Hand-over after my visit to a hire firm that serves demolition contractors. They want a wheeled, cable-controlled demolition robot: a machine with a powered arm that breaks out floors, walls and furnace linings while the operator stands well clear. They would take about 50 a year.

What they need:
- It travels in goods lifts. Folded and without a tool it must fit 4.0 m long, 1.7 m wide and 2.0 m high, and weigh no more than 3.4 t.
- It carries a 300 kg tool at 3.9 m from the machine's centre to the tool mount, all round from one stand. The tool must tilt through at least 110 degrees.
- It drives over rubble 150 mm high.
- Sites give 400 V, three-phase, from a 63 A IEC 60309 socket. The motor is to be rated 18.5 kW.
- Their breakers and crushers run at 165 bar and connect by two DN16 flat-face couplings.
- All their tools share one bracket. It has two flat bearing strips, 360 mm long and 286 mm over their outer edges, open in between, with a hook behind each strip. The hooks are 238 mm apart. One person must be able to change a tool with hand tools.
- It works outdoors in rain and dust, IP54. A stop button on the machine and one at the operator must each kill all motion.

They will pay about EUR 150,000, so material and labour have to stay near EUR 80,000.

For our side: we are a plate-working and welding shop with lathes. There is no money for patterns or press dies at this volume. We have one line-boring set-up and one man who runs it, so pivots should come in few sizes.

## Design

**Three links, because of the lift**

The reach and the lift car pull against each other. I put the arm's foot pivot 425 mm ahead of the slew axis and 878 mm up. For 3.9 m of reach, two equal links would be 1.74 m each. With the first leaning back at 58.5 degrees, its top stands at 0.88 + 1.74 x 0.85 = 2.36 m, too high for a 2.0 m lift. Three links of 1,005, 2,135 and 1,140 mm fold to 1.81 m. The first leans back, the second lies forward over the chassis and the third hangs in front. Opened, with the outer two in line, the hitch pivot is 4.37 m from the slew axis.

Working all round means an endless slew. A bought ball ring carries the turret, and a swivel in its middle passes oil and signals.

I would like the power unit in the turret as a counterweight, but motor, bell housing and pump are 540 + 170 + 215 = 925 mm long. The hood is 550 mm long and the first arm's cylinder runs into it. Motor, pump and tank therefore go into the chassis. The slip ring then carries only 24 V and data, not the mains.

**Standing still with 300 kg out there**

On its tyres the machine tips about a line 0.49 m from the middle. By my mass estimate, everything except the arm weighs 2,390 kg and resists with 2,390 x 0.49 = 1.2 t m. The tool alone takes 300 x (3.9 - 0.49) = 1.0 t m, and the arm about as much again. So it works on four legs, set at 45 degrees on the corners. Lowered, their pads stand 0.93 m to each side, and the base resists with 2.2 t m against 1.9 t m at full reach. That ratio of 1.15 is thin, and a tool held straight out, with its weight 1 m past the hitch, uses it up. The legs must be longer, so that such a tool is at most 75% of the load that tips the machine, as excavators are rated. Their length has to be worked out, together with the extra load on leg cylinders and brackets and the room for the folded pads.

Each leg has an 80 mm cylinder. Lowered, its lever is 129 mm and the pad is 574 mm out, so it lifts 83 x 129 / 574 = 18.6 kN. Four of them raise the machine with ease. For strength I take 30 kN on one pad, nearly the whole weight. At 939 mm from the chassis corner that is 28 kNm, or 70 kN over the 405 mm between the bracket's outer shelves. One shelf of 140 x 15 mm sees 33 MPa. Two stays brace each bracket's foot. The one beside the tyre is a 12 mm bar on edge, welded, because the wheel turns next to it. The one across the nose is screwed, because the power unit and the tank slide out over that spot.

**What the cylinders must hold**

At 16.5 MPa the first cylinder (125/63) raises the arm by pulling: 151 kN. At the far end of its stroke its lever is 248 mm, giving 37 kNm; the arm and a tool held straight out, with its weight 1 m past the hitch, need about 27. The second, also 125/63, pushes 202 kN on 294 mm at its far end, 60 kNm against 21. The third (100/56) has 13 kNm at its worst end against 8.

The second arm is a welded box, 144 mm wide and 140 deep, of 10 mm plate. If its elbow is blocked and the second cylinder pushes on its best lever, the bending just outboard of the cheek plates is 26 kNm. Over a section modulus of 215 cm3 that gives 121 MPa in S355. Fatigue at the cheeks' weld ends is still to be worked out.

For tilt, a cylinder straight onto the hitch's second pin would have 92 mm of lever with the tool folded back. Through two arched links and a short tool link it has 118 mm, and the cylinder opens to 1.34 m instead of 1.51. The hitch turns 123 degrees, with at least 8 kNm either way at both ends. A 300 kg tool with its weight 1 m out needs 3.

The tool's strips bear on two flanges. A screwed wedge on each side is jacked into the bracket's hook and held by a jam nut. A hydraulic lock would be quicker, but it adds a cylinder, hoses and a valve for a job done a few times a day.

The slew motor (100 cm3, planetary 4:1, then 17 teeth into 115) gives 7.1 kNm before losses, about 6 after. Holding the loaded arm on a 5 degree slope takes 2.4. Each wheel has a braked 630 cm3 motor with its own bearings, and the two on a side share one valve section.

**Fifty a year, one boring bar**

Without patterns or dies, the structure is laser- or flame-cut plate, folded where a bend saves a seam, with turned bosses welded in and bored in line afterwards. Only the third arm's box is a sawn hollow section. Cast cylinder eyes would look tidier, but two patterns for 16 eyes a machine don't pay; they are flame-cut and bored. All pivots use three pin sizes, 60, 50 and 45 mm, so the boring bar needs only five settings for pin bores and bush seats together: 45, 50, 55, 60 and 70 mm. Pins are 42CrMo4, turned, induction-hardened and ground, in greased phosphor-bronze bushes. Covers and hood are S235 sheet. The control box is aluminium, as the operator wears it on a strap.

The eight cylinders are made in-house from drawn tube and bar, with hard-chromed rods, and glands and pistons in ductile iron. Motor, pump, valves, wheel motors, slew ring and drive are bought. One type of six-section valve block serves twice, below and in the turret, and one driver board four times.

**Hoses, wiring and the order of work**

Hoses leave the hood high, loop round the first arm's foot and the top pivot, and slide in their clamps as the arm opens. Two tool lines end in DN16 couplings parked on the third arm. Mains goes through a reversing switch and 50 A fuses to a star-delta start. Both stop buttons open one safety relay, which drops the contactors and opens a dump valve.

The chassis is welded first. The power unit slides in from the rear and the tank from the front, through nose openings 356 mm wide; the motor flange and the tank are both 350. Legs and wheels follow, then swivel, ring and turret, the arm from its foot outward, and the hitch. Filler and filter are reached through a cover in the deck.

**Check**

The model below still has the short legs, the pump at 165 bar and no flow dividers for the wheels. It can't be released until the legs are longer and the dividers are in; the pump's setting must follow before the first delivery.

- Lift: met with the short legs, 3.56 m long (limit 4.0), 1.48 m wide over the folded pads (1.7), 1.81 m high (2.0). The longer legs must fit too.
- Mass: estimated 3,050 kg with oil against 3,400; to be weighed with the longer legs.
- 300 kg at 3.9 m: reach met at 4.37 m and the cylinders hold it. Stability falls short: 1.15 on paper, but only about 1.0 at full reach with the tool held straight out. To be tested on the new legs.
- Tilt: met, 123 degrees against 110.
- Rubble: not shown. With the arm raised, 176 mm are drawn under the outrigger pivots, but a 23 x 8.5-12 tyre is nominally 584 mm high, not 620. That leaves 158 mm, less its squash under load, which the maker must state; below 150 it needs larger tyres. Folded for the lift, the tool mount is drawn 107 mm above the floor, which the smaller tyre makes 89.
- Supply: met, about 35 A of 63 for the 18.5 kW motor. At full flow and pressure together the pump asks 18.1 kW before losses, and with them an overload that a breaker can keep up, so the flow must be trimmed.
- Tools: couplings met, two of DN16; bracket met, flanges 360 mm long and 286 over their edges, wedges 238 apart; 165 bar is met at the pump but missed at the couplings, as the long hoses take part of it. The pump must be set higher by that loss, which is to be measured, with the other valve sections held at 165 bar and the flow trimmed to the motor's power, which costs some speed. A stalled crusher then gets the whole setting, as oil at rest loses nothing in the hoses; whether the tools stand that must be checked first. The one-person change is to be tried.
- IP54 and both stops: to be tested.
- Cost: not costed; to be added up against EUR 80,000 before release. Plate instead of castings, three pin sizes, the repeated valve block and boards, and no position sensors serve it.

Weak spots: the operator places the arm by eye. The third cylinder's bushes see 130 kN over 45 x 40 mm, 72 MPa, so they need their grease and will wear first. With 30 kN on one pad the leg cylinder is at 27 MPa, and higher with the longer legs, which its holding valve and the hose up to it must stand. If one wheel lifts, its partner on that side loses drive. The chassis is rigid, so rubble will do that: each side needs a flow divider. Turning on the spot on dry concrete may stall: at a friction of 0.8 it needs about 12 kNm and the wheels give 9.5. The driver may have to turn while rolling. The hire firm must be asked if that will do; if not, the wheel motors must grow to about 800 cm3.

design.py (build123d, millimetres) builds the pieces and their assembly, and ends with product, the parts list, where each made piece names the folder of its shop programs. Its other words: bodies: what moves as one, the first standing still; joins: how the copies of a body hold; joints: a tree, each at 0 in the pose drawn; stops: copies that meet at the end of a range; loops: pins that close a linkage; couples: gears, screws, belts and cables; rolls: how it runs on the floor; cables: drawn only; order: each copy with the way it comes from, and how far; show: about six seconds of the product at work; along: threaded on before the wire is fixed; yearly: how many are made in a year; spec: the ratings, loads, sizes and flows of such a product; drives: what moves each axis; tools: tool points with their payload. Part 1 of 5:

FILE: design.py
"""Wheeled, cable-controlled demolition robot of 3 t: four outriggers, a slewing turret and a three-part hydraulic arm."""

import math
from collections import defaultdict, namedtuple
from functools import cache

from build123d import *

# The arm points to -x; the slew axis is z. An outline lists corners (x, y, radius), a belt the circles that it runs round.

# ---- Fits ----
RUN = 0.08  # a pin or rod is so much under its bore
PRESS, CLOSURE = 0.08, 0.06  # a bush is so much over its seat, and its bore closes so much as it goes in
FLOAT = 0.5  # end float on each side of an eye or hub
SLIP = 0.3  # a hole is so much over the boss that is welded into it
PIN_CLEAR = 2  # a cut hole is so much over the pin that passes it
LEAD = 1  # lead-in chamfer
CLEARANCE = {3: 3.4, 4: 4.5, 5: 5.5, 6: 6.6, 8: 9, 10: 11, 12: 13.5, 16: 17.5, 18: 20}

# ---- Pivots ----
Pivot = namedtuple("Pivot", "pin seat boss eye eye_w foot_w")
HEAVY = Pivot(pin=60, seat=70, boss=100, eye=104, eye_w=60, foot_w=72)
MIDDLE = Pivot(pin=50, seat=60, boss=85, eye=None, eye_w=None, foot_w=None)
LIGHT = Pivot(pin=45, seat=55, boss=80, eye=84, eye_w=40, foot_w=62)
BUSH_FLANGE_T, BUSH_FLANGE_RIM, BUSH_HOLE, BUSH_HOLE_AT = 2.5, 7, 5, 14
BUSH_LENGTH = {HEAVY: 60, MIDDLE: 50, LIGHT: 30}
LOCK_M, LOCK_L, LOCK_GROOVE_W, LOCK_GROOVE_DEPTH = 12, 20, 13, 3
PIN_HEAD_T, PIN_HEAD_RIM, PIN_RELIEF_W = 10, 8, 3
RoundNut = namedtuple("RoundNut", "thread pitch outer thick")
KM10, KM8 = RoundNut(50, 1.5, 70, 11), RoundNut(40, 1.5, 58, 9)  # DIN 981
NIPPLE_M, NIPPLE_DEPTH, GREASE_WAY, GREASE_BORE, GREASE_BORE_DEPTH = 8, 9, 4, 7, 83  # DIN 71412, M8 x 1

# ---- Cylinders ----
Ram = namedtuple("Ram", "bore tube rod tail stroke closed speed pivot")
RAM_1 = Ram(bore=125, tube=140, rod=63, tail=48, stroke=500, closed=755, speed=70, pivot=HEAVY)
RAM_2 = Ram(bore=125, tube=140, rod=63, tail=48, stroke=520, closed=775, speed=75, pivot=HEAVY)
RAM_3 = Ram(bore=100, tube=115, rod=56, tail=42, stroke=490, closed=745, speed=90, pivot=LIGHT)
RAM_4 = Ram(bore=90, tube=105, rod=50, tail=36, stroke=545, closed=800, speed=140, pivot=LIGHT)
RAM_LEG = Ram(bore=80, tube=95, rod=45, tail=36, stroke=300, closed=557, speed=50, pivot=LIGHT)
PRESSURE = 16.5  # MPa
EYE_NECK = 3
CAP_T, CAP_SPIGOT = 12, 14
PISTON_L, PISTON_STEP, PISTON_SEAL_W, PISTON_SEAL_H = 48, 8, 14, 6
GLAND_L, GLAND_FLANGE, GLAND_THREAD_L, GLAND_THREAD_OVER, RAM_PITCH, RAM_RELIEF = 60, 12, 22, 5, 2, 4
O_RING_AT, O_RING_CORD, O_RING_GROOVE_W, O_RING_GROOVE_H = 8, 4, 5.4, 3
NECK_UNDER, NECK_RING_CORD, NECK_SEAT_OVER = 3, 2.5, 1  # an O-ring in the neck of the rod seals the thread of the piston
ROD_SEAL_AT, ROD_SEAL_W, ROD_SEAL_H = 32, 8, 5
WIPER_AT, WIPER_W, WIPER_H = 51, 5, 4
SPANNER_HOLE, SPANNER_DEPTH = 8, 7
PORT_D, PORT_H, PORT_SPIGOT, PORT_SPIGOT_L, PORT_WAY, PORT_FROM_END = 34, 20, 16, 4, 10, 8
PORT_M, PORT_PITCH, PORT_THREAD_L = 22, 1.5, 14  # ISO 9974
SealingRing = namedtuple("SealingRing", "bore outer thick")
PORT_RING, TANK_RING, BOLT_RING = SealingRing(22.2, 27, 1.5), SealingRing(48.3, 55, 2), SealingRing(10.2, 16, 1)  # DIN 7603
ELBOW_W, ELBOW_H, ELBOW_REACH = 30, 26, 55
ROD_GUARD_T, ROD_GUARD_W, ROD_GUARD_L, ROD_GUARD_OFF = 4, 90, 215, 54

# ---- Chassis ----
WHEELBASE, TRACK, TYRE_D, TYRE_W = 1000, 984, 620, 220
AXLE_Z = TYRE_D / 2
SHELL_T, SHELL_R, SHELL_HALF_L, SHELL_HALF_W, SHELL_BOTTOM, DECK_Z = 10, 30, 770, 345, 200, 680
SHELL_INSIDE, CEILING_Z = SHELL_HALF_W - SHELL_T, DECK_Z - SHELL_T
FLOOR_T, FLOOR_Z = 20, 225
DECK_DOUBLER = (660, 600, 20)
SERVICE_X, SERVICE_OPENING, SERVICE_COVER = -740, (180, 210), (230, 246, 4)  # over the filler and the filter
SERVICE_SCREWS = [(x, y) for x in (-103, 103) for y in (-110, 110)]
CORNER_T, CORNER_FROM, CORNER_TO = 15, (765, 335), (885, 215)
CORNER_W = math.dist(CORNER_FROM, CORNER_TO)
NOSE_X, NOSE_T, NOSE_HALF_W, NOSE_OPENING, NOSE_LINTEL = 874, 15, 204, 178, 20
NOSE_COVER_T, NOSE_SCREWS = 6, [(y, z) for y in (-191, 191) for z in (45, 225, 405)]
DECK_NOSE = [(700, 298), (812, 298), (892, 218)]
FLOOR_NOSE = [(SHELL_HALF_L + 2, SHELL_INSIDE), (SHELL_HALF_L + 2, 368, 5), (900, 225), (900, 90), (945, 60, 10)]
SADDLE_HALF_L, SADDLE_BOTTOM = 330, 622
SADDLE_Z = DECK_Z + SHELL_T
HATCH_W, HATCH_H, HATCH_T, HATCH_Z = 580, 385, 4, 425
OPENING_W, OPENING_H, OPENING_Z, OPENING_R = 536, 328, 414, 20
HATCH_SCREWS = [(0, 174), (-276, -176), (276, -176)]
HOSE_PORT_W, HOSE_PORT_H, HOSE_PORT_Z = 80, 80, 580
WHEEL_SEAT_D, WHEEL_SEAT_T, WHEEL_MOTOR_D, WHEEL_MOTOR_PCD, WHEEL_MOTOR_SCREWS = 220, 20, 160, 192, 6
WHEEL_MOTOR_IN, WHEEL_MOTOR_FLANGE_T, WHEEL_MOTOR_NOSE = 170, 18, 110
RIM_FLANGE_D, RIM_SEAT_D, RIM_WELL_D, RIM_W, RIM_T, RIM_DISC_Y, RIM_DISC_T = 364, 326, 290, 196, 5, 495, 10
STUD_M, STUD_PCD, STUD_COUNT, HUB_PILOT = 18, 205, 6, 161  # 6 x 205 hub
TYRE_LUGS, LUG_GAP, LUG_DEPTH = 24, 20, 16

# ---- Outriggers: x runs outward from the leg's pivot, z up ----
LEG_PIVOT, LEG_SPLAY = (1091, 525, 228), 45
BRACKET_T, BRACKET_GAP, BRACKET_BACK_X, BRACKET_BACK_T, BRACKET_BACK_Z = 15, 130, -265, 12, (5, 440)
LEG_RAM_TOP, LEG_RAM_PIN = (-285, 660), (35, 170)
BRACKET_BELT = [(0, 0, 52), (-70, 490, 0), (-228, 678, 0), (*LEG_RAM_TOP, 58), (-325, 508, -60), (BRACKET_BACK_X, -8, 0)]
TRANSPORT_HOLE, BRACKET_LOCK_HOLE, LEG_LOCK_HOLE = 20, (-72, 372), (84, 360)
SHELF_T, SHELF_W, SHELF_Z, SHELF_WEB_T = 15, 140, (5, 280, 410), 12
COVER_T, COVER_LIP, COVER_L, COVER_BLOCK_T, COVER_BLOCK_L, COVER_SCREW_AT = 4, 26, 232, 12, 60, 110
PIVOT_BOSS_D, PIVOT_BOSS_L = 90, 45
STAY_T, STAY_W, STAY_LUG_AT, STAY_LUG_L, STAY_LUG_W = 20, 48, (-85, 110), 64, 56
NOSE_STAY_END = (918, 36)
SIDE_STAY_T, SIDE_STAY_H, SIDE_STAY_TO = 12, 40, -30
LEG_T, LEG_W, LEG_WEB_T = 12, 124, 10
PAD_X, PAD_Z, PAD_W, PAD_L, PAD_T, PAD_TOE, PAD_TOE_ANGLE, PAD_BEND_R = 225, 562, 380, 300, 12, 48, 18, 24
PAD_BACK_W, PAD_BACK_L, PAD_BACK_T = 230, 240, 10
RIB_W, RIB_L, RIB_T, RIB_PITCH, RIB_HOLE, RIB_HOLE_PITCH = 56, 288, 12, 128, 18, 170
BEAD_D, BEAD_OFF = 14, 44
LEG_R, LEG_HEEL, LEG_INNER, LEG_TOP_FROM = 52, (PAD_X - PAD_BACK_T, 450), [(5, 272), (PAD_X - PAD_BACK_T, 650)], 140
LEG_DOWN = -86.7
LEG_POSE = {"front left": 0, "front right": 16, "rear left": -8, "rear right": 16}  # each leg's swing from where its pad stands upright

# ---- Slew ----
SLEW_MODULE, RING_TEETH, PINION_TEETH, BACKLASH = 5, 115, 17, 0.4
SEAT_IN, SEAT_OUT, SEAT_T, SEAT_STOCK, SEAT_OVERRUN = 584, 676, 22, 25, 4  # faced after welding
SEAT_EAR_PCD, SEAT_EAR_D, SEAT_EAR_HOLE = 700, 40, 7
RECESS_IN, RECESS_OUT, RECESS_DEPTH = 664, 790, 2  # under the platform, faced after welding to well beyond the ring
RING_Z, RING_INNER_H, RING_OUTER_H, RING_STEP, RACE_D, RING_OD = SADDLE_Z + SEAT_T, 50, 55, 10, 672, 768
RING_INNER_PCD, RING_OUTER_PCD, RING_SCREWS, RING_CBORE = 630, 724, 20, 20
DOWEL_D, DOWEL_L = 14, 40
PINION_R, PINION_ANGLE = SLEW_MODULE * (RING_TEETH - PINION_TEETH) / 2, 260
PINION_W, PINION_BORE, KEY_W, KEY_H, KEY_L, KEYWAY_DEPTH = 50, 40, 12, 8, 45, 3.3  # two DIN 6885 keys
PINION_Z = RING_Z + 3
DRIVE_PILOT, DRIVE_FLANGE, DRIVE_SCREWS = 100, (190, 150, 16), [(x, y) for x in (-76, 76) for y in (-44, 44)]
SWIVEL_D, SWIVEL_FLANGE_D, SWIVEL_FLANGE_T, SWIVEL_PCD, SWIVEL_DROP, SPINDLE_D, SPINDLE_HEAD, SPINDLE_FLATS = 130, 196, 20, 166, 140, 90, 120, 100
FORK_T, FORK_SCREWS = 15, [(125, -40), (125, 40)]

# ---- Turret ----
PLATFORM_T = 25
PLATFORM_Z = RING_Z + RING_STEP + RING_OUTER_H + PLATFORM_T - RECESS_DEPTH
PLATFORM_HALF = [(640, 295, 20), (510, 425, 20), (-440, 425, 60), (-560, 230, 40)]
SKIRT_D, SKIRT_T, SKIRT_H, SKIRT_ANGLE = 796, 3, 75, 359.8
WALL_T, WALL_GAP, WALL_TOP, WALL_END = 15, 290, 1290, 610
A2, RAM_1_BASE = (-425, 878), (540, 1200)
WALL_SLOPE = [(-470, 962), (170, 1228)]
WALL_OUTLINE = [(-520, PLATFORM_Z), (WALL_END, PLATFORM_Z), (WALL_END, WALL_TOP, 15), (340, WALL_TOP, 20), (280, 1228, 30), (*WALL_SLOPE[1], 120), (*WALL_SLOPE[0], 40), (-520, 915, 40)]
WINDOW_AT, WINDOW_W, WINDOW_R, EDGE_GUARD_T, EDGE_GUARD_LIP = (205, 920), 136, 40, 2, 8  # hose window
WALL_FLANGE_L, WALL_FLANGE_W, WALL_FLANGE_T, WALL_BOSS_D, WALL_BOSS_L = 290, 40, 10, 120, 30
TIE_T, TIE_H, VALVE_SHELF = 12, 320, (495, 230, 340, 12)
ANCHOR_SHELF_L, ANCHOR_SHELF_T, ANCHOR_LUG_T, ANCHOR_LUG_Y = 110, 15, 20, 48  # they hold the first cylinder's pin beside its eye
TYPE_PLATE = (-275, 932, 92, 82, 1)
GUARD_R, GUARD_T, GUARD_Z, GUARD_H, GUARD_LID_T, GUARD_TAB = 112, 3, 825, 201, 6, (36, 120, 5)
LAMP_W, LAMP_H, LAMP_DEEP, TURRET_LAMPS = 104, 92, 72, [(-155, -125), (-95, -172)]
HOOD_T, HOOD_Z, HOOD_CREASE, HOOD_TOP, HOOD_HALF_W, HOOD_ROOF_HALF_W = 3, 805, 1075, 1497, 417, 292
HOOD_FRONT_X, HOOD_RAKE, HOOD_CORNER_X, HOOD_FRAME_W = 75, 12, 500, 30
HOOD_REAR_X = HOOD_CORNER_X + HOOD_HALF_W - HOOD_ROOF_HALF_W
HOOD_SCREWS, HOOD_SCREW_Z, HOOD_STRIP, HOOD_RAIL = (153, 454), 833, (92, 492, 52, 5), (115, 485, 60, 20)
VENT_L, VENT_W, VENT_PITCH = 150, 12, 30

# ---- Arm: in each link x runs from its pivot to the next one ----
ARM_1_L, ARM_1_ANGLE, ARM_1_W, ARM_1_T, ARM_1_WEB_T = 1005, 58.5, 270, 30, 10
RAM_1_PIN, RAM_2_BASE = (365, 0), (605, 0)
ARM_1_R, ARM_1_TOP_R, ARM_1_BULGE, TOP_BOSS_D = 72, 62, (430, -80, 200), 85
ARM_1_FRONT, ARM_1_BACKS = [(105, 80), (360, 109)], [(85, 195), (515, 900)]
ARM_1_DOUBLER_FROM, ARM_1_DOUBLER_T, ARM_1_COLLAR_D, ARM_1_COLLAR_T, FOOT_BOSS_D, FOOT_BOSS_IN = 925, 15, 125, 8, 110, 50
LOW_CLAMP, HIGH_CLAMP, HOSE_STAY_FROM, HOSE_STAY_W, HOSE_STAY_T, HOSE_STAY_OVER = (468, 100), (605, 198), (20, 68), 40, 10, 54
ARM_2_L, ARM_2_ANGLE, ARM_2_W, ARM_2_T, ARM_2_TOP, ARM_2_R, ARM_2_CORNER = 2135, 188, 144, 10, -82, 58, 55
TOP_TUBE_D, TOP_TUBE_L, ARM_2_BOTTOM_FROM = 90, 200, 45
RAM_2_PIN, RAM_3_BASE, CHEEK_T = (1053, 160), (1183, 163), 15
CHEEK_OUTLINE = [(810, -15, 8), (1440, -15, 8), (1400, 38, 60), (1201, 218, 35), (1030, 218, 35), (848, 42, 60)]
ARM_2_CLAMPS, ARM_2_UNDER_CLAMPS, ARM_2_CLAMP_Z, ARM_LAMP_X, ARM_LAMP_Y = (728, 1552), (480, 880), -6, 745, 132
ARM_3_L, ARM_3_ANGLE, ARM_3_W, ARM_3_H, ARM_3_T, ARM_3_R = 1140, 277, 150, 120, 12, 18
BOX_L, BOX_TILT, BOX_NOSE, BOX_MITRE, LINK_PIVOT_ON_BOX, NOSE_TUBE_D = 850, -4, 48, 30, (-105, -5), 70
RAM_3_PIN, RAM_4_BASE, EAR_T = (241, 165), (-34, -189), 15
EAR_BELT = [(-36, -188, 48), (498, 8, 6), (450, 70, 8), (232, 203, 36), (-4, 10, 56)]
EAR_BRIDGE_L, EAR_BRIDGE_T = 60, 10
EAR_DISC_R, EAR_DISC_T, EAR_BOSS_L, EAR_CLAMP, BOX_CLAMP_X = 145, 8, 45, (262, 56), -420
LINK_L, LINK_ANGLE, LINK_T, LINK_END_R, LINK_ARCH = 305, 162, 20, 38, (-93, -13)
TOOL_LINK_L, TOOL_LINK_T, TOOL_LINK_W, TOOL_LINK_Y = 172, 20, 60, 48
HITCH_L, HITCH_T, HITCH_BOSS_L, HITCH_BASE = 335, 20, 15, 96
HITCH_BELT = [(0, 0, 41), (80, -118, -100), (185, 0, 44), (262, -92, -65), (HITCH_L, 0, 41), (315, HITCH_BASE - 8, 8), (35, HITCH_BASE + 20, -20), (-20, 170, 28), (-42, HITCH_BASE - 8, 8)]
HITCH_FLANGE, HITCH_TIE, HITCH_LEDGE = (-42, 318, 45, 12), (115, 275, 15), (72, 36, 10, 22)
WEDGE_X, WEDGE_W, WEDGE_T, WEDGE_TOP, WEDGE_L, WEDGE_Y, WEDGE_THREAD_L = 180, 50, 25, 70, 103, 21, 42
WEDGE_SLOT = (WEDGE_W + 0.6, WEDGE_T + 1.4)  # more play across the plate, whose rolled thickness strays
WEDGE_M, WEDGE_PITCH, JAM_NUT_H, WEDGE_PIN_D, WEDGE_PIN_L, WEDGE_PIN_X = 12, 1.75, 6, 8, 40, 16  # the pin keeps the wedge from falling out
COUPLING_AT, COUPLING_ANGLE, COUPLING_Y, COUPLING_M, COUPLING_SEAT, COUPLING_LUG_T = (-1900, 858), 132, 130, 28, 50, 6
Clamp = namedtuple("Clamp", "inside high long screw reach rows")
CLAMP_T = 3
WIDE_CLAMP = Clamp(inside=32, high=32, long=70, screw=8, reach=42, rows=(-18, 18))
NARROW_CLAMP = Clamp(inside=30, high=28, long=34, screw=6, reach=33, rows=(0,))
BUNDLE_CLAMP = Clamp(inside=54, high=46, long=34, screw=6, reach=44, rows=(0,))
FLAT_CLAMP = Clamp(inside=74, high=20, long=34, screw=6, reach=54, rows=(0,))

# ---- Power unit, tank and electrics ----
MOTOR_X, MOTOR_H, MOTOR_D, MOTOR_L, MOTOR_FLANGE, MOTOR_PILOT, MOTOR_PCD, MOTOR_SHAFT = 215, 160, 314, 540, 350, 250, 300, 42  # IEC 160L, B35, increased output
MOTOR_FEET, MOTOR_FOOT_T = [(x, y) for x in (108, 362) for y in (-127, 127)], 15
MOTOR_FLANGE_T, MOTOR_FLANGE_HOLE, MOTOR_FOOT_HOLE = 22, 18.5, 14.5  # IEC 60072: flange FF300 and the feet have plain holes
ROTOR_D, PUMP_BLOCK_D, MOUNT_D, MOUNT_H, TALL_MOUNT_H = 160, 85, 50, 30, 50
MOTOR_Z = FLOOR_Z + MOUNT_H + MOTOR_H
BELL_L, BELL_FLANGE_T, PUMP_PILOT, PUMP_SCREW_PITCH, PUMP_SHAFT, PUMP_L = 170, 20, 101.6, 146, 25.4, 215  # SAE B
TANK_X, TANK_L, TANK_W, TANK_H, TANK_T, TANK_R, TANK_FOOT = -510, 650, 350, 362, 4, 5, (60, 15)
TANK_FEET = [(x, y) for x in (-250, 250) for y in (-110, 110)]
TANK_BOSS_D, TANK_BOSS_H, TANK_BOSS_M, TANK_SUCTION = 64, 14, 48, (125, 55)
TANK_TOP_BOSSES = {"Breather": (-265, -55), "Level switch": (-180, -20), "Return filter": (-265, 55), "Leak-oil fitting": (200, 60)}
SUCTION_D, SUCTION_OFF, SUCTION_TAIL = 44, 34, 50  # hose DN32
LOWER_VALVE_AT, VALVE_SECTIONS, VALVE_PITCH, VALVE_W, VALVE_H = (0, 262), 6, 42, 64, 105
VALVE_PORTS, VALVE_PORT_D = [(17, 24), (-17, 50)], 26  # each section's two outlets: across the block, and how high
VALVE_SCREWS, DUMP_VALVE_X = [(x, y) for x in (-110, 110) for y in (-18, 18)], 142
COOLER_AT, COOLER_SIZE = (440, 280), (70, 190, 380)
BOX_T, BOX_RIM_T, BOX_RIM_W, LID_T, LID_STOP_D, LID_STOP_GRIP = 4, 6, 18, 3, 12, 0.5
GASKET_T, GASKET_GAP = 4.5, 3  # foam, squeezed by a third
CABINET_SIZE, CABINET_Y, CABINET_FEET = (490, 275, 140), 188, [(x, out) for x in (-215, 215) for out in (40, 104)]
JUNCTION_SIZE, JUNCTION_AT, JUNCTION_SCREWS = (240, 300, 110), (420, 1040), [(x, y) for x in (-98, 98) for y in (-124, 124)]
BOARD_L, BOARD_W, BOARD_T, BOARD_R, BOARD_SCREW_HOLE = 150, 100, 1.6, 2, 3.2
BOARD_HOLES, STANDOFF_L = [(x, y) for x in (-70, 70) for y in (-45, 45)], 12
BOARD_SUPPLY, BOARD_BUS, BOARD_OUTLETS, BOARD_PLUG_H = (-64, 16), (-64, -18), [(10, 42), (10, -42)], 12
CABINET_BOARDS, JUNCTION_BOARDS = [(155, -62), (155, 62)], [(0, -58), (0, 58)]
Device = namedtuple("Device", "wide high deep")
CONTACTOR, OVERLOAD, MONITOR, SUPPLY, FUSES = Device(45, 85, 92), Device(45, 70, 92), Device(22.5, 90, 90), Device(63, 100, 112), Device(80, 107, 76)  # fuse links 14 x 51, IEC 60269-2
DEVICE_FOOT, DEVICE_FOOT_T, POLE_PITCH, FUSE_PITCH = 12, 4, 13, 26.5
CABINET_DEVICES = {"Contactor": (CONTACTOR, [(x, 72) for x in (-205, -152, -99)]), "Overload relay": (OVERLOAD, [(-134, -62)]), "Fuse holder": (FUSES, [(-198, -49)]),
                   "Phase monitor": (MONITOR, [(-52, 70)]), "Safety relay": (MONITOR, [(-98, -62)]), "Power supply": (SUPPLY, [(18, 66)])}
CableGland = namedtuple("CableGland", "thread bore flats high nut_flats nut_t")
SMALL_GLAND, LARGE_GLAND, CABLE_GLAND_THREAD_L = CableGland(16, 10, 19, 23, 22, 5), CableGland(32, 21, 36, 35, 41, 7), 14  # EN 62444, long thread
POWER_GLANDS, CABINET_GLANDS, JUNCTION_GLANDS = [(-52, -100), (8, -100)], [(x, y) for y in (-52, -18) for x in (-62, -28, 6, 40)], [(y, 68) for y in (-51, -17, 17, 51)]
EARTH_M, EARTH_STUD_L, EARTH_FLANGE_D, EARTH_FLANGE_T, TERMINAL_T, TERMINAL_L, TERMINAL_D = 6, 12, 13, 1, 1, 22, 7  # DIN 46234 terminal
INLET_AT, INLET_D, INLET_SCREW_PITCH, STOP_AT, STOP_D, SOCKET_AT = (-115, 365), 78, 85, (62, 390), 22, (130, 375)  # IEC 60309, 63 A
SWITCH_AT, SWITCH_D, SWITCH_L, SWITCH_SCREW_PITCH = (-10, 385), 54, 110, 56

# ---- Control box: x across the panel, z out of it ----
CONTROL_AT, CONTROL_TILT, CONTROL_Y = (-800, 975), 38, -262
CONTROL_DEEP, CONTROL_W, CONTROL_H, CONTROL_T, CONTROL_END_T = 160, 320, 160, 3, 8
JOYSTICKS, JOYSTICK_HOLE, JOYSTICK_PITCH, CONTROL_STOP, CONTROL_SWITCHES = [(62, -100), (62, 100)], 44, 52, (110, 0), [(35, -22), (35, 22)]
CONTROL_PLUG, PLUG_HOLE, LID_SCREWS = (100, -122), 32, [(22, -22), (60, -52)]
RUNNER_D, RUNNER_R, RUNNER_Y, RUNNER_X = 10, 30, (-32, 130), (-775, -625)


# ======== Geometry helpers ========

ON_FLOOR = (Align.CENTER, Align.CENTER, Align.MIN)
HANGING = (Align.CENTER, Align.CENTER, Align.MAX)
FROM_END = (Align.MIN, Align.CENTER, Align.MIN)


def polar(radius, angle, at=(0, 0)):
    return (at[0] + radius * math.cos(math.radians(angle)), at[1] + radius * math.sin(math.radians(angle)))


def heading(p, q):
    return math.degrees(math.atan2(q[1] - p[1], q[0] - p[0]))


def carried(point, at, angle):
    """Where a point of a link lies when the link's origin is at `at` and its x axis at `angle`."""
    return polar(math.hypot(*point), angle + heading((0, 0), point), at)


def apex(p, reach_p, q, reach_q):
    """The third corner of a triangle on p and q, to the left of p-q."""
    base = math.dist(p, q)
    return polar(reach_p, heading(p, q) + math.degrees(math.acos((base**2 + reach_p**2 - reach_q**2) / (2 * base * reach_p))), p)


def bolt_circle(pcd, count, start=0):
    return [polar(pcd / 2, start + 360 * k / count) for k in range(count)]


def mirrored(half):
    """A whole outline from the corners of its half on +y."""
    return [*half, *((c[0], -c[1], *c[2:]) for c in reversed(half))]


def belt_sides(circles):
    """The outward direction of each straight side of a belt that runs anticlockwise; a negative radius is a hollow."""
    return [heading(a, b) - math.degrees(math.acos((a[2] - b[2]) / math.dist(a[:2], b[:2]))) for a, b in zip(circles, [*circles[1:], circles[0]])]


def belt(circles):
    sides = belt_sides(circles)
    with BuildSketch() as sketch:
        with BuildLine():
            for k, (here, there) in enumerate(zip(circles, [*circles[1:], circles[0]])):
                come, go, radius = sides[k - 1], sides[k], here[2]
                if radius:
                    turn = (go - come) % 360 if radius > 0 else -((come - go) % 360)
                    ThreePointArc(*(polar(radius, come + turn * part, here) for part in (0, 0.5, 1)))
                Line(polar(radius, go, here), polar(there[2], go, there))
        make_face()
    return sketch.sketch


def outline(corners):
    """A polygon; a corner with a third number is rounded to that radius."""
    if sum(a[0] * b[1] - a[1] * b[0] for a, b in zip(corners, [*corners[1:], corners[0]])) < 0:
        corners = corners[::-1]
    circles = []
    for before, corner, after in zip([corners[-1], *corners], corners, [*corners[1:], corners[0]]):
        come = heading(before, corner)
        turn = (heading(corner, after) - come + 180) % 360 - 180
        radius = math.copysign(corner[2], turn) if len(corner) > 2 else 0
        circles.append((*polar(radius / math.cos(math.radians(turn / 2)), come + turn / 2 + 90, corner), radius))
    return belt(circles)


def folded(line, thick, radius):
    """The section of a folded sheet whose middle runs along `line`, with that inside radius."""
    ways = [heading(a, b) for a, b in zip(line, line[1:])]
    faces = []
    for side in (1, -1):
        face = []
        for point, come, go in zip(line, [ways[0], *ways], [*ways, ways[-1]]):
            turn = (go - come + 180) % 360 - 180
            corner = polar(side * thick / 2 / math.cos(math.radians(turn / 2)), come + turn / 2 + 90, point)
            face.append((*corner, radius if side * turn > 0 else radius + thick) if turn else corner)
        faces.append(face)
    return outline([*faces[0], *reversed(faces[1])])


def half_section(points):
    """The half section of a turned piece, from (diameter, z) points."""
    return Plane.XZ * outline([(d / 2, z) for d, z in points])


def sleeve(outer, bore, length, lead=LEAD):
    """Half section of a ring with lead-ins to its bore."""
    return half_section([(bore + 2 * lead, 0), (outer, 0), (outer, length), (bore + 2 * lead, length), (bore, length - lead), (bore, lead)])


def holes(d, spots, plane=Plane.XY, depth=None):
    """Holes square to the plane in the piece that is being built: right through, or `depth` to each side of it."""
    with Locations(*(plane.location * Pos(*spot) for spot in spots)):
        Hole(d / 2, depth)


def radial(diameter, z, angle=0):
    """The plane that touches a round piece at that height and angle."""
    return Plane(origin=(*polar(diameter / 2, angle), z), x_dir=(0, 0, 1), z_dir=(*polar(1, angle), 0))


def cross_hole(d, plane, depth):
    """A hole from the plane inward."""
    with Locations(plane):
        Cylinder(d / 2, depth, align=HANGING, mode=Mode.SUBTRACT)


def window(plane, at, wide, high, radius, depth):
    """An opening with round corners, `depth` to each side of the plane."""
    with BuildSketch() as opening:
        with Locations(at):
            RectangleRounded(wide, high, radius)
    extrude(plane * opening.sketch, depth, both=True, mode=Mode.SUBTRACT)


def gear_outline(teeth, tip, root, thinner):
    """Involute teeth of the slew gearing, one centred on +x."""
    pitch_r = SLEW_MODULE * teeth / 2
    base = pitch_r * math.cos(math.radians(20))
    involute = lambda r: math.degrees(math.tan(a := math.acos(min(base / r, 1))) - a)
    half = lambda r: math.degrees((math.pi * SLEW_MODULE / 2 - thinner) / (2 * pitch_r)) + involute(pitch_r) - involute(r)
    start = max(base, root)
    stations = [start, start + 0.12 * (tip - start), start + 0.3 * (tip - start), start + 0.62 * (tip - start), tip] if teeth < 40 else [start, pitch_r, tip]
    with BuildSketch() as gear:
        with BuildLine():
            for k in range(teeth):
                middle = 360 * k / teeth
                for side in (-1, 1):
                    flank = [polar(r, middle + side * half(r)) for r in stations]
                    for first in range(0, len(flank) - 1, 2):
                        ThreePointArc(*flank[first:first + 3])
                    if root < start:
                        Line(polar(root, middle + side * half(start)), flank[0])
                ThreePointArc(polar(tip, middle - half(tip)), polar(tip, middle), polar(tip, middle + half(tip)))
                ThreePointArc(polar(root, middle + half(start)), polar(root, middle + 180 / teeth), polar(root, middle + 360 / teeth - half(start)))
        make_face()
    return gear.sketch


# ======== Places that follow from the sizes ========

A3 = polar(ARM_1_L, ARM_1_ANGLE, A2)
A4 = polar(ARM_2_L, ARM_2_ANGLE, A3)
A5 = polar(ARM_3_L, ARM_3_ANGLE, A4)
LINK_PIVOT = carried(LINK_PIVOT_ON_BOX, A5, ARM_3_ANGLE + BOX_TILT)
LINK_PIN = polar(LINK_L, LINK_ANGLE, LINK_PIVOT)
HITCH_PIN = apex(A5, HITCH_L, LINK_PIN, TOOL_LINK_L)
PINION_AT = polar(PINION_R, PINION_ANGLE)
WALL_OUT = WALL_GAP / 2 + WALL_T
ARM_1_GAP, ARM_2_GAP, LEG_GAP = ARM_1_W - 2 * ARM_1_T, ARM_2_W - 2 * ARM_2_T, LEG_W - 2 * LEG_T
LINK_Y = ARM_3_W / 2 + BUSH_FLANGE_T + FLOAT
FOOT_BOSS_OUT = WALL_GAP / 2 - BUSH_FLANGE_T - FLOAT
TOP_BOSS_IN = TOP_TUBE_L / 2 + BUSH_FLANGE_T + FLOAT
SHELF_L = (sum(LEG_PIVOT[:2]) - sum(CORNER_FROM)) * math.cos(math.radians(LEG_SPLAY)) + BRACKET_BACK_X
STAY_FOOT = carried((STAY_LUG_AT[0], -STAY_LUG_AT[1]), LEG_PIVOT, LEG_SPLAY)
HOOD_LEAN = heading((HOOD_CREASE, HOOD_ROOF_HALF_W), (HOOD_TOP, HOOD_HALF_W))
FOOT_NIPPLE_AT = FOOT_BOSS_OUT - FOOT_BOSS_IN - BUSH_LENGTH[HEAVY] + BUSH_HOLE_AT
TOOL_LINK_BOSS_L = LINK_Y - LIGHT.eye_w / 2 - 2 * FLOAT
LEG_BELT = [(0, 0, LEG_R), *((*corner, 0) for corner in [LEG_HEEL, *reversed(LEG_INNER)])]
LEG_SOLE_FROM = carried((LEG_R, 30), (0, 0), belt_sides(LEG_BELT)[0])
COVER_FROM, COVER_TO = BRACKET_BELT[1][:2], BRACKET_BELT[2][:2]


def eye_foot(pivot):
    return pivot.eye / 2 + EYE_NECK


def inner_boss_length(pivot, gap):
    return (gap - pivot.eye_w) / 2 - FLOAT


def barrel_length(ram):
    return CAP_SPIGOT + PISTON_L + ram.stroke + GLAND_L - GLAND_FLANGE


def port_places(ram):
    return (CAP_SPIGOT + PORT_FROM_END, CAP_SPIGOT + PISTON_L + ram.stroke - PORT_FROM_END)


def rod_length(ram):
    return ram.closed - 2 * eye_foot(ram.pivot) - CAP_T - CAP_SPIGOT - 2


def hood_front(z):
    return HOOD_FRONT_X + (z - HOOD_Z) * math.tan(math.radians(HOOD_RAKE))


def clamp_screws(clamp, at=(0, 0)):
    return [(at[0] + row, at[1] + side * clamp.reach) for row in clamp.rows for side in (-1, 1)]


def device_screws(device, at=(0, 0)):
    return [(at[0], at[1] + side * (device.high + DEVICE_FOOT) / 2) for side in (-1, 1)]


def board_screws(boards):
    return [(bx + x, by + y) for bx, by in boards for x, y in BOARD_HOLES]


def lid_screws(size):
    """At the corners and in the middle of each side of a box's rim."""
    x, y = (side / 2 + BOX_RIM_W / 2 for side in size[:2])
    return [(i * (x - 3 * abs(j)), j * (y - 3 * abs(i))) for i in (-1, 0, 1) for j in (-1, 0, 1) if i or j]


def square(at, pitch):
    return [(at[0] + x * pitch / 2, at[1] + y * pitch / 2) for x in (-1, 1) for y in (-1, 1)]


GUARD_SCREWS = [(PINION_AT[0] + side * (GUARD_R + GUARD_T + GUARD_TAB[0] / 2 + 2), GUARD_Z + 70 + z) for side in (-1, 1) for z in (-40, 40)]
SEAT_EARS = bolt_circle(SEAT_EAR_PCD, 4, 45)
DRIVE_HOLES = [(PINION_AT[0] + x, PINION_AT[1] + y) for x, y in DRIVE_SCREWS]
RING_DOWEL = polar(RING_OUTER_PCD / 2, 270 + 180 / RING_SCREWS)  # beside the pinion, where it sets the mesh
COOLER_SCREWS = [(COOLER_AT[0] + 52, COOLER_AT[1] + y) for y in (-70, 70)]
WEDGE_PIN_AT = (WEDGE_PIN_X, HITCH_BASE - HITCH_FLANGE[3] - WEDGE_PIN_D / 2 - WEDGE_TOP)
ANCHOR_SHELF_Z = PLATFORM_Z + TIE_H
SUCTION_X, SUCTION_Z = TANK_X + TANK_L / 2 + TANK_BOSS_H + TANK_RING.thick + SUCTION_OFF, FLOOR_Z + TANK_FOOT[1] + TANK_SUCTION[1]
UPPER_VALVE_SCREWS = [(-y, x) for x, y in VALVE_SCREWS]


# ======== Pins, bushes and bosses: one function for each family ========

def locked_pin(pivot, length, groove_off):
    """Lies flush in its bosses; a lock screw enters each groove."""
    d, deep = pivot.pin - RUN, pivot.pin - 2 * LOCK_GROOVE_DEPTH
    with BuildPart() as pin:
        Cylinder(d / 2, length)
        chamfer(pin.edges().filter_by(GeomType.CIRCLE), 2 * LEAD)
        for z in (-groove_off, groove_off):
            low, high = z - LOCK_GROOVE_W / 2, z + LOCK_GROOVE_W / 2
            revolve(half_section([(deep, low), (d + 2, low), (d + 2, high), (deep, high)]), mode=Mode.SUBTRACT)
    return pin.part


def headed_pin(pivot, grip, nut, greased=False):
    """The head bears at z = 0; the round nut seats on a shoulder at z = grip, so that it can't pinch the joint."""
    d, head, relief = pivot.pin - RUN, pivot.pin + 2 * PIN_HEAD_RIM, nut.thread - 2.4
    shoulder, end = grip, grip + nut.thick + 3
    with BuildPart() as pin:
        revolve(half_section([(0, -PIN_HEAD_T), (head - 4, -PIN_HEAD_T), (head, 2 - PIN_HEAD_T), (head, 0), (d, 0), (d, shoulder - LEAD), (d - 2 * LEAD, shoulder), (relief, shoulder),
                              (relief, shoulder + PIN_RELIEF_W), (nut.thread, shoulder + PIN_RELIEF_W), (nut.thread, end - 1.5), (nut.thread - 3, end), (0, end)]))
        if greased:
            head_face = Plane.XY.offset(-PIN_HEAD_T)
            holes(NIPPLE_M, [(0, 0)], head_face, NIPPLE_DEPTH)
            holes(GREASE_BORE, [(0, 0)], head_face, GREASE_BORE_DEPTH)
            cross_hole(GREASE_WAY, radial(pivot.pin, GREASE_BORE_DEPTH - PIN_HEAD_T - 3), pivot.pin / 2)
    return pin.part


def eye_bush(pivot):
    d, length = pivot.seat + PRESS, pivot.eye_w
    with BuildPart() as bush:
        revolve(sleeve(d, pivot.pin + CLOSURE, length))
        chamfer(bush.edges().filter_by(GeomType.CIRCLE).sort_by(SortBy.RADIUS)[-2:], LEAD)
        cross_hole(BUSH_HOLE, radial(d + 2, length / 2), d / 2)
    return bush.part


def flanged_bush(pivot):
    """Its flange lies below z = 0 and takes the thrust."""
    d, rim, length, bore = pivot.seat + PRESS, pivot.seat + 2 * BUSH_FLANGE_RIM, BUSH_LENGTH[pivot], pivot.pin + CLOSURE
    with BuildPart() as bush:
        revolve(half_section([(bore + 2 * LEAD, -BUSH_FLANGE_T), (rim, -BUSH_FLANGE_T), (rim, 0), (d, 0), (d, length - LEAD), (d - 2 * LEAD, length), (bore + 2 * LEAD, length), (bore, length - LEAD), (bore, LEAD - BUSH_FLANGE_T)]))
        for z in (BUSH_HOLE_AT, length - BUSH_HOLE_AT) if pivot is HEAVY else ():
            cross_hole(BUSH_HOLE, radial(d + 2, z), d / 2)
    return bush.part


def boss(outer, bore, length, lock=None, nipples=()):
    """A weld-in boss or tube, line-bored after welding; `lock` is the thread of a screw in its middle."""
    with BuildPart() as ring:
        revolve(sleeve(outer, bore, length))
        if lock:
            cross_hole(lock, radial(outer, length / 2), outer / 2)
        for z in nipples:
            cross_hole(NIPPLE_M, radial(outer, z), outer / 2)
    return ring.part


def inner_boss(pivot, gap):
    return boss(pivot.boss, pivot.pin, inner_boss_length(pivot, gap), LOCK_M)


def inner_lock_off(pivot, gap):
    return gap / 2 - inner_boss_length(pivot, gap) / 2


def web(length, wide, thick):
    """A plain plate between two side plates; x runs along it from one end."""
    with BuildPart() as plate:
        Box(length, wide, thick, align=FROM_END)
    return plate.part


def make_large_eye_bush():
    return eye_bush(HEAVY)


def make_small_eye_bush():
    return eye_bush(LIGHT)


def make_large_flanged_bush():
    return flanged_bush(HEAVY)


def make_middle_flanged_bush():
    return flanged_bush(MIDDLE)


def make_small_flanged_bush():
    return flanged_bush(LIGHT)


def make_foot_pin():
    return headed_pin(HEAVY, 2 * (WALL_OUT + WALL_BOSS_L), KM10)


def make_top_pin():
    return headed_pin(HEAVY, ARM_1_W + 2 * ARM_1_DOUBLER_T, KM10)


def make_elbow_pin():
    return headed_pin(MIDDLE, ARM_3_W + 2 * EAR_BOSS_L, KM8)


def make_link_pin():
    return headed_pin(LIGHT, 2 * (LINK_Y + LINK_T), KM8, greased=True)


def make_hitch_pin():
    return headed_pin(LIGHT, 2 * (LINK_Y + HITCH_T + HITCH_BOSS_L), KM8, greased=True)


def make_anchor_pin():
    return locked_pin(HEAVY, 2 * WALL_OUT, inner_lock_off(HEAVY, WALL_GAP))


def make_first_arm_pin():
    return locked_pin(HEAVY, ARM_1_W + 2 * ARM_1_COLLAR_T, inner_lock_off(HEAVY, ARM_1_W))


def make_large_cheek_pin():
    return locked_pin(HEAVY, ARM_2_W + 2 * CHEEK_T, inner_lock_off(HEAVY, ARM_2_W))


def make_small_cheek_pin():
    return locked_pin(LIGHT, ARM_2_W + 2 * CHEEK_T, inner_lock_off(LIGHT, ARM_2_W))


def make_ear_pin():
    return locked_pin(LIGHT, ARM_3_W + 2 * EAR_T, inner_lock_off(LIGHT, ARM_3_W))


def make_bracket_pin():
    return locked_pin(LIGHT, BRACKET_GAP + 2 * BRACKET_T, inner_lock_off(LIGHT, BRACKET_GAP))


def make_leg_pin():
    return locked_pin(LIGHT, LEG_W, inner_lock_off(LIGHT, LEG_GAP))


def make_leg_pivot_pin():
    return locked_pin(LIGHT, BRACKET_GAP + 2 * (BRACKET_T + PIVOT_BOSS_L), (BRACKET_GAP + PIVOT_BOSS_L) / 2 + BRACKET_T)


# ======== Cylinders ========

def eye(pivot):
    foot = eye_foot(pivot)
    with BuildPart() as lug:
        extrude(belt([(0, 0, pivot.eye / 2), (foot, -pivot.foot_w / 2, 0), (foot, pivot.foot_w / 2, 0)]), pivot.eye_w)
        holes(pivot.seat, [(0, 0)])
        cross_hole(NIPPLE_M, radial(pivot.eye, pivot.eye_w / 2, 90), pivot.eye / 2)
    return lug.part


def cap(ram):
    spigot = ram.bore - 0.2
    with BuildPart() as base:
        revolve(half_section([(0, 0), (ram.tube - 6, 0), (ram.tube, 3), (ram.tube, CAP_T), (spigot, CAP_T), (spigot, CAP_T + CAP_SPIGOT - LEAD), (spigot - 2 * LEAD, CAP_T + CAP_SPIGOT), (0, CAP_T + CAP_SPIGOT)]))
    return base.part


def barrel(ram):
    """Honed tube, threaded for the gland at its top."""
    top, thread = barrel_length(ram), ram.bore + GLAND_THREAD_OVER
    relief = top - GLAND_THREAD_L
    with BuildPart() as tube:
        revolve(half_section([(ram.bore, 0), (ram.tube, 0), (ram.tube, top), (thread + LEAD, top), (thread, top - LEAD / 2), (thread, relief), (thread + 0.6, relief), (thread + 0.6, relief - RAM_RELIEF),
                              (ram.bore + 2, relief - RAM_RELIEF), (ram.bore, relief - RAM_RELIEF - 3)]))
        for z in port_places(ram):
            cross_hole(PORT_SPIGOT, radial(ram.tube, z), ram.tube / 4)
    return tube.part


def gland(ram):
    spigot, thread, flange = ram.bore - 0.1, ram.bore + GLAND_THREAD_OVER, GLAND_L - GLAND_FLANGE
    thread_from, relief = flange - GLAND_THREAD_L, ram.bore + 1.6
    with BuildPart() as head:
        revolve(half_section([(ram.rod + 2 * LEAD, 0), (spigot - 2 * LEAD, 0), (spigot, LEAD), (spigot, thread_from), (thread - 3, thread_from), (thread, thread_from + 1.5), (thread, flange - RAM_RELIEF), (relief, flange - RAM_RELIEF),
                              (relief, flange), (ram.tube, flange), (ram.tube, GLAND_L - 2), (ram.tube - 4, GLAND_L), (ram.rod + 2 * LEAD, GLAND_L), (ram.rod, GLAND_L - LEAD), (ram.rod, LEAD)]))
        for inner, outer, at, wide in [(ram.bore - 2 * O_RING_GROOVE_H, ram.bore + 1, O_RING_AT, O_RING_GROOVE_W), (ram.rod - 1, ram.rod + 2 * ROD_SEAL_H, ROD_SEAL_AT, ROD_SEAL_W), (ram.rod - 1, ram.rod + 2 * WIPER_H, WIPER_AT, WIPER_W)]:
            revolve(half_section([(inner, at), (outer, at), (outer, at + wide), (inner, at + wide)]), mode=Mode.SUBTRACT)
        holes(SPANNER_HOLE, spanner_holes(ram), Plane.XY.offset(GLAND_L), SPANNER_DEPTH)
    return head.part


def spanner_holes(ram):
    return bolt_circle(ram.tube - 22, 2, 90)


def piston(ram):
    """Runs on its own iron; its thread, like the gland's, is set with locking compound."""
    d, step, groove = ram.bore - 0.1, ram.bore - PISTON_STEP, ram.bore - 2 * PISTON_SEAL_H
    seat, seat_floor = ram.tail + NECK_SEAT_OVER, PISTON_L - RAM_RELIEF - 0.5
    low, high = (PISTON_L - PISTON_SEAL_W) / 2, (PISTON_L + PISTON_SEAL_W) / 2
    with BuildPart() as disc:
        revolve(half_section([(ram.tail + LEAD, 0), (step, 0), (step, PISTON_STEP), (d - 2 * LEAD, PISTON_STEP), (d, PISTON_STEP + LEAD), (d, low), (groove, low), (groove, high), (d, high), (d, PISTON_L - PISTON_STEP - LEAD),
                              (d - 2 * LEAD, PISTON_L - PISTON_STEP), (step, PISTON_L - PISTON_STEP), (step, PISTON_L), (seat + LEAD, PISTON_L), (seat, PISTON_L - LEAD / 2),
                              (seat, seat_floor), (ram.tail, seat_floor - NECK_SEAT_OVER / 2), (ram.tail, LEAD / 2)]))
    return disc.part


def rod(ram):
    d, shoulder, relief, top = ram.rod - RUN, PISTON_L - 2, ram.tail - NECK_UNDER, rod_length(ram)
    with BuildPart() as bar:
        revolve(half_section([(0, 0), (ram.tail - 3, 0), (ram.tail, 1.5), (ram.tail, shoulder - RAM_RELIEF), (relief, shoulder - RAM_RELIEF), (relief, shoulder), (d - 2, shoulder), (d, shoulder + 3), (d, top), (0, top)]))
    return bar.part


def make_large_eye():
    return eye(HEAVY)


def make_small_eye():
    return eye(LIGHT)


def make_port_boss():
    with BuildPart() as port:
        spigot = PORT_SPIGOT - 0.2
        revolve(half_section([(PORT_WAY, -PORT_SPIGOT_L), (spigot, -PORT_SPIGOT_L), (spigot, 0), (PORT_D, 0), (PORT_D, PORT_H - LEAD), (PORT_D - 2 * LEAD, PORT_H), (PORT_M, PORT_H), (PORT_M, PORT_H - PORT_THREAD_L),
                              (PORT_M - PORT_PITCH, PORT_H - PORT_THREAD_L), (PORT_M - PORT_PITCH, PORT_H - PORT_THREAD_L - 3), (PORT_WAY, PORT_H - PORT_THREAD_L - 3)]))
    return port.part


def make_rod_guard():
    """x runs along the rod from the eye's foot, y away from it."""
    with BuildPart() as guard:
        extrude(folded([(ROD_GUARD_T / 2, -32), (ROD_GUARD_T / 2, ROD_GUARD_OFF), (ROD_GUARD_L, ROD_GUARD_OFF)], ROD_GUARD_T, ROD_GUARD_T), ROD_GUARD_W / 2, both=True)
        holes(RAM_LEG.rod + 1, [(0, 0)], Plane.YZ)
    return guard.part


def make_first_cylinder_barrel():
    return barrel(RAM_1)


def make_first_cylinder_rod():
    return rod(RAM_1)


def make_second_cylinder_barrel():
    return barrel(RAM_2)


def make_second_cylinder_rod():
    return rod(RAM_2)


def make_third_cylinder_barrel():
    return barrel(RAM_3)


def make_third_cylinder_rod():
    return rod(RAM_3)


def make_tilt_cylinder_barrel():
    return barrel(RAM_4)


def make_tilt_cylinder_rod():
    return rod(RAM_4)


def make_leg_cylinder_barrel():
    return barrel(RAM_LEG)


def make_leg_cylinder_rod():
    return rod(RAM_LEG)


def make_cylinder_cap_125():
    return cap(RAM_2)


def make_gland_125():
    return gland(RAM_2)


def make_piston_125():
    return piston(RAM_2)


def make_cylinder_cap_100():
    return cap(RAM_3)


def make_gland_100():
    return gland(RAM_3)


def make_piston_100():
    return piston(RAM_3)


def make_cylinder_cap_90():
    return cap(RAM_4)


def make_gland_90():
    return gland(RAM_4)

def make_piston_90():
    return piston(RAM_4)


def make_cylinder_cap_80():
    return cap(RAM_LEG)


def make_gland_80():
    return gland(RAM_LEG)


def make_piston_80():
    return piston(RAM_LEG)


# ======== Chassis ========

def make_chassis_shell():
    """Deck and both sides in one folded plate."""
    middle = SHELL_HALF_W - SHELL_T / 2
    section = folded([(-middle, SHELL_BOTTOM), (-middle, DECK_Z - SHELL_T / 2), (middle, DECK_Z - SHELL_T / 2), (middle, SHELL_BOTTOM)], SHELL_T, SHELL_R)
    with BuildPart() as shell:
        extrude(Plane.YZ * section, SHELL_HALF_L, both=True)
        for end in (-1, 1):
            extrude(Plane.XY.offset(CEILING_Z) * outline(mirrored([(end * x, y) for x, y in DECK_NOSE])), SHELL_T)
        window(Plane.XZ, (0, OPENING_Z), OPENING_W, OPENING_H, OPENING_R, SHELL_HALF_W)
        holes(WHEEL_MOTOR_D + 4, [(x, AXLE_Z) for x in (-WHEELBASE / 2, WHEELBASE / 2)], Plane.XZ)
        holes(8, [(x, HATCH_Z + z) for x, z in HATCH_SCREWS], Plane.XZ)
        holes(SWIVEL_D + 4, [(0, 0)])
        holes(CLEARANCE[10], bolt_circle(SWIVEL_PCD, 4, 45))  # room for the tips of the swivel's screws
        window(Plane.XY.offset(DECK_Z), (SERVICE_X, 0), *SERVICE_OPENING, 25, 2 * SHELL_T)
        holes(8, [(SERVICE_X + x, y) for x, y in SERVICE_SCREWS])
    return shell.part


def make_deck_doubler():
    """Stiffens the deck from below, where the slew ring spans it."""
    with BuildPart() as doubler:
        with BuildSketch():
            RectangleRounded(*DECK_DOUBLER[:2], 40)
        extrude(amount=DECK_DOUBLER[2])
        holes(SWIVEL_FLANGE_D, [(0, 0)])
    return doubler.part


def make_service_cover():
    with BuildPart() as cover:
        with BuildSketch():
            RectangleRounded(*SERVICE_COVER[:2], 10)
        extrude(amount=SERVICE_COVER[2])
        holes(CLEARANCE[8], SERVICE_SCREWS)
    return cover.part


def make_saddle():
    """Doubles the deck under the slew ring."""
    middle, top = SHELL_HALF_W + SHELL_T / 2, SADDLE_Z - SHELL_T / 2
    with BuildPart() as saddle:
        extrude(Plane.YZ * folded([(-middle, SADDLE_BOTTOM), (-middle, top), (middle, top), (middle, SADDLE_BOTTOM)], SHELL_T, SHELL_R + SHELL_T), SADDLE_HALF_L, both=True)
        holes(SWIVEL_D + 2, [(0, 0)])
        holes(10, bolt_circle(SWIVEL_PCD, 4, 45))
    return saddle.part


def make_floor():
    nose = mirrored(FLOOR_NOSE)
    with BuildPart() as floor:
        extrude(outline([*nose, *((-c[0], *c[1:]) for c in reversed(nose))]), FLOOR_T)
        holes(16, [(sx * NOSE_STAY_END[0], sy * NOSE_STAY_END[1]) for sx in (-1, 1) for sy in (-1, 1)])
        holes(CLEARANCE[10], [(MOTOR_X + x, y) for x, y in MOTOR_FEET] + [(TANK_X + x, y) for x, y in TANK_FEET])
        holes(CLEARANCE[10], [(LOWER_VALVE_AT[0] + x, LOWER_VALVE_AT[1] + y) for x, y in VALVE_SCREWS] + [(x, -CABINET_Y - out) for x, out in CABINET_FEET])
        holes(120, [(-60, 0)])  # drain and cooling air
    return floor.part


def make_corner_plate():
    high = CEILING_Z - FLOOR_Z
    with BuildPart() as plate:
        extrude(outline([(0, 0), (CORNER_W, 0), (CORNER_W, high), (58, high), (0, high - 34)]), CORNER_T)
        window(Plane.XY, (CORNER_W / 2, HOSE_PORT_Z - FLOOR_Z), HOSE_PORT_W, HOSE_PORT_H, 20, CORNER_T)
    return plate.part


def make_nose_frame():
    high = CEILING_Z - FLOOR_Z
    half = [(NOSE_HALF_W, high), (NOSE_HALF_W, 0), (NOSE_OPENING, 0), (NOSE_OPENING, high - NOSE_LINTEL, 10)]
    with BuildPart() as frame:
        extrude(outline([*half, *((-c[0], *c[1:]) for c in reversed(half))]), NOSE_T)
        holes(8, NOSE_SCREWS)
    return frame.part


def nose_cover():
    with BuildPart() as cover:
        extrude(outline([(x, y, 6) for x, y in [(-NOSE_HALF_W + 1, 4), (NOSE_HALF_W - 1, 4), (NOSE_HALF_W - 1, CEILING_Z - FLOOR_Z - 6), (-NOSE_HALF_W + 1, CEILING_Z - FLOOR_Z - 6)]]), NOSE_COVER_T)
        holes(CLEARANCE[8], NOSE_SCREWS)
    return cover.part


def make_front_cover():
    return nose_cover()


def make_rear_cover():
    with BuildPart() as cover:
        add(nose_cover())
        with BuildSketch():
            with Locations((0, 135)), GridLocations(VENT_L + 16, VENT_PITCH, 2, 6):
                SlotOverall(VENT_L, VENT_W)  # the motor's cooling air
        extrude(amount=NOSE_COVER_T, mode=Mode.SUBTRACT)
        holes(INLET_D + 2, [INLET_AT])
        holes(6, square(INLET_AT, INLET_SCREW_PITCH))
        holes(SWITCH_D + 2, [SWITCH_AT])
        holes(4, square(SWITCH_AT, SWITCH_SCREW_PITCH))
        holes(STOP_D + 0.3, [STOP_AT])
        holes(PLUG_HOLE + 1, [SOCKET_AT])
        holes(4, square(SOCKET_AT, PLUG_HOLE))
    return cover.part


def make_hatch():
    with BuildPart() as hatch:
        with BuildSketch():
            RectangleRounded(HATCH_W, HATCH_H, 6)
        extrude(amount=HATCH_T)
        holes(CLEARANCE[8], HATCH_SCREWS)
    return hatch.part


def make_wheel_seat():
    with BuildPart() as seat:
        revolve(sleeve(WHEEL_SEAT_D, WHEEL_MOTOR_D, WHEEL_SEAT_T))
        holes(12, bolt_circle(WHEEL_MOTOR_PCD, WHEEL_MOTOR_SCREWS, 30))
    return seat.part


def slew_seat_blank():
    """The four ears are for clamping it."""
    with BuildPart() as blank:
        with BuildSketch():
            Circle(SEAT_OUT / 2)
            with Locations(*SEAT_EARS):
                Circle(SEAT_EAR_D / 2)
        extrude(amount=SEAT_STOCK)
        holes(SEAT_IN, [(0, 0)])
        holes(SEAT_EAR_HOLE, SEAT_EARS)
    return blank.part


def make_slew_seat():
    with BuildPart() as seat:
        add(slew_seat_blank())
        holes(SEAT_OUT + SEAT_OVERRUN, [(0, 0)], Plane.XY.offset(SEAT_STOCK), SEAT_STOCK - SEAT_T)
        holes(16, bolt_circle(RING_INNER_PCD, RING_SCREWS))
    return seat.part


# ======== Outriggers ========

def make_bracket_plate():
    with BuildPart() as plate:
        extrude(belt(BRACKET_BELT), BRACKET_T)
        holes(LIGHT.pin + PIN_CLEAR, [(0, 0), LEG_RAM_TOP])
        holes(TRANSPORT_HOLE, [BRACKET_LOCK_HOLE])
    return plate.part


def make_bracket_back():
    with BuildPart() as back:
        add(web(BRACKET_BACK_Z[1] - BRACKET_BACK_Z[0], BRACKET_GAP, BRACKET_BACK_T))
        window(Plane.XY, (HOSE_PORT_Z - LEG_PIVOT[2] - BRACKET_BACK_Z[0], 0), HOSE_PORT_H, HOSE_PORT_W, 20, BRACKET_BACK_T)
    return back.part


def make_bracket_shelf():
    return web(SHELF_L, SHELF_W, SHELF_T)


def make_bracket_web():
    return web(SHELF_Z[1] - SHELF_Z[0] - SHELF_T, SHELF_L, SHELF_WEB_T)


def make_pivot_boss():
    return boss(PIVOT_BOSS_D, LIGHT.pin, PIVOT_BOSS_L, LOCK_M)


def make_bracket_boss():
    return inner_boss(LIGHT, BRACKET_GAP)


def make_cover_block():
    with BuildPart() as block:
        Box(COVER_BLOCK_L, BRACKET_GAP, COVER_BLOCK_T, align=ON_FLOOR)
        holes(8, [(-15, 0), (15, 0)])
    return block.part


def make_bracket_cover():
    """x runs up the bracket's slope; the lip at its foot sheds rubble."""
    with BuildPart() as cover:
        section = folded([polar(COVER_LIP, 130, (8, COVER_T / 2)), (8, COVER_T / 2), (COVER_L, COVER_T / 2)], COVER_T, COVER_T)
        extrude(Plane.XZ * section, BRACKET_GAP / 2 + BRACKET_T, both=True)
        holes(CLEARANCE[8], [(COVER_SCREW_AT + x, 0) for x in (-15, 15)])
    return cover.part


def make_stay_lug():
    with BuildPart() as lug:
        extrude(outline([(-STAY_LUG_L / 2, 0), (STAY_LUG_L / 2, 0), (STAY_LUG_L / 2, STAY_LUG_W, 20), (-STAY_LUG_L / 2, STAY_LUG_W, 20)]), FLOOR_T)
        holes(16, [(0, STAY_LUG_AT[1] - BRACKET_GAP / 2 - BRACKET_T)])
    return lug.part


def make_side_stay():
    """Stands on edge against the bracket, clear of the tyre, and is welded from the pivot boss to the chassis's corner."""
    start, bottom = BRACKET_BACK_X - SHELF_L, FLOOR_Z - LEG_PIVOT[2]  # it rests on the floor and butts on the corner plate
    with BuildPart() as bar:
        with Locations((start, bottom)):
            Box(SIDE_STAY_TO - start, SIDE_STAY_H, SIDE_STAY_T, align=Align.MIN)
        holes(PIVOT_BOSS_D + SLIP, [(0, 0)])
    return bar.part


def make_nose_stay():
    length = math.dist(NOSE_STAY_END, STAY_FOOT)
    with BuildPart() as bar:
        with BuildSketch():
            with Locations((length / 2, 0)):
                SlotCenterToCenter(length, STAY_W)
        extrude(amount=STAY_T)
        holes(CLEARANCE[16], [(0, 0), (length, 0)])
    return bar.part


def make_leg_plate():
    with BuildPart() as plate:
        extrude(belt(LEG_BELT), LEG_T)
        holes(LIGHT.boss + SLIP, [(0, 0)])
        holes(LIGHT.pin + PIN_CLEAR, [LEG_RAM_PIN])
        holes(TRANSPORT_HOLE, [LEG_LOCK_HOLE])
    return plate.part


def make_leg_sole():
    """Closes the leg's outer side, from the pivot to the pad."""
    return web(math.dist(LEG_SOLE_FROM, LEG_HEEL), LEG_GAP, LEG_WEB_T)


def make_leg_top():
    return web(math.dist(*LEG_INNER) - LEG_TOP_FROM - 20, LEG_GAP, LEG_WEB_T)


def make_leg_tube():
    return boss(LIGHT.boss, LIGHT.seat, LEG_W, nipples=[LEG_W / 2])


def make_leg_boss():
    return inner_boss(LIGHT, LEG_GAP)
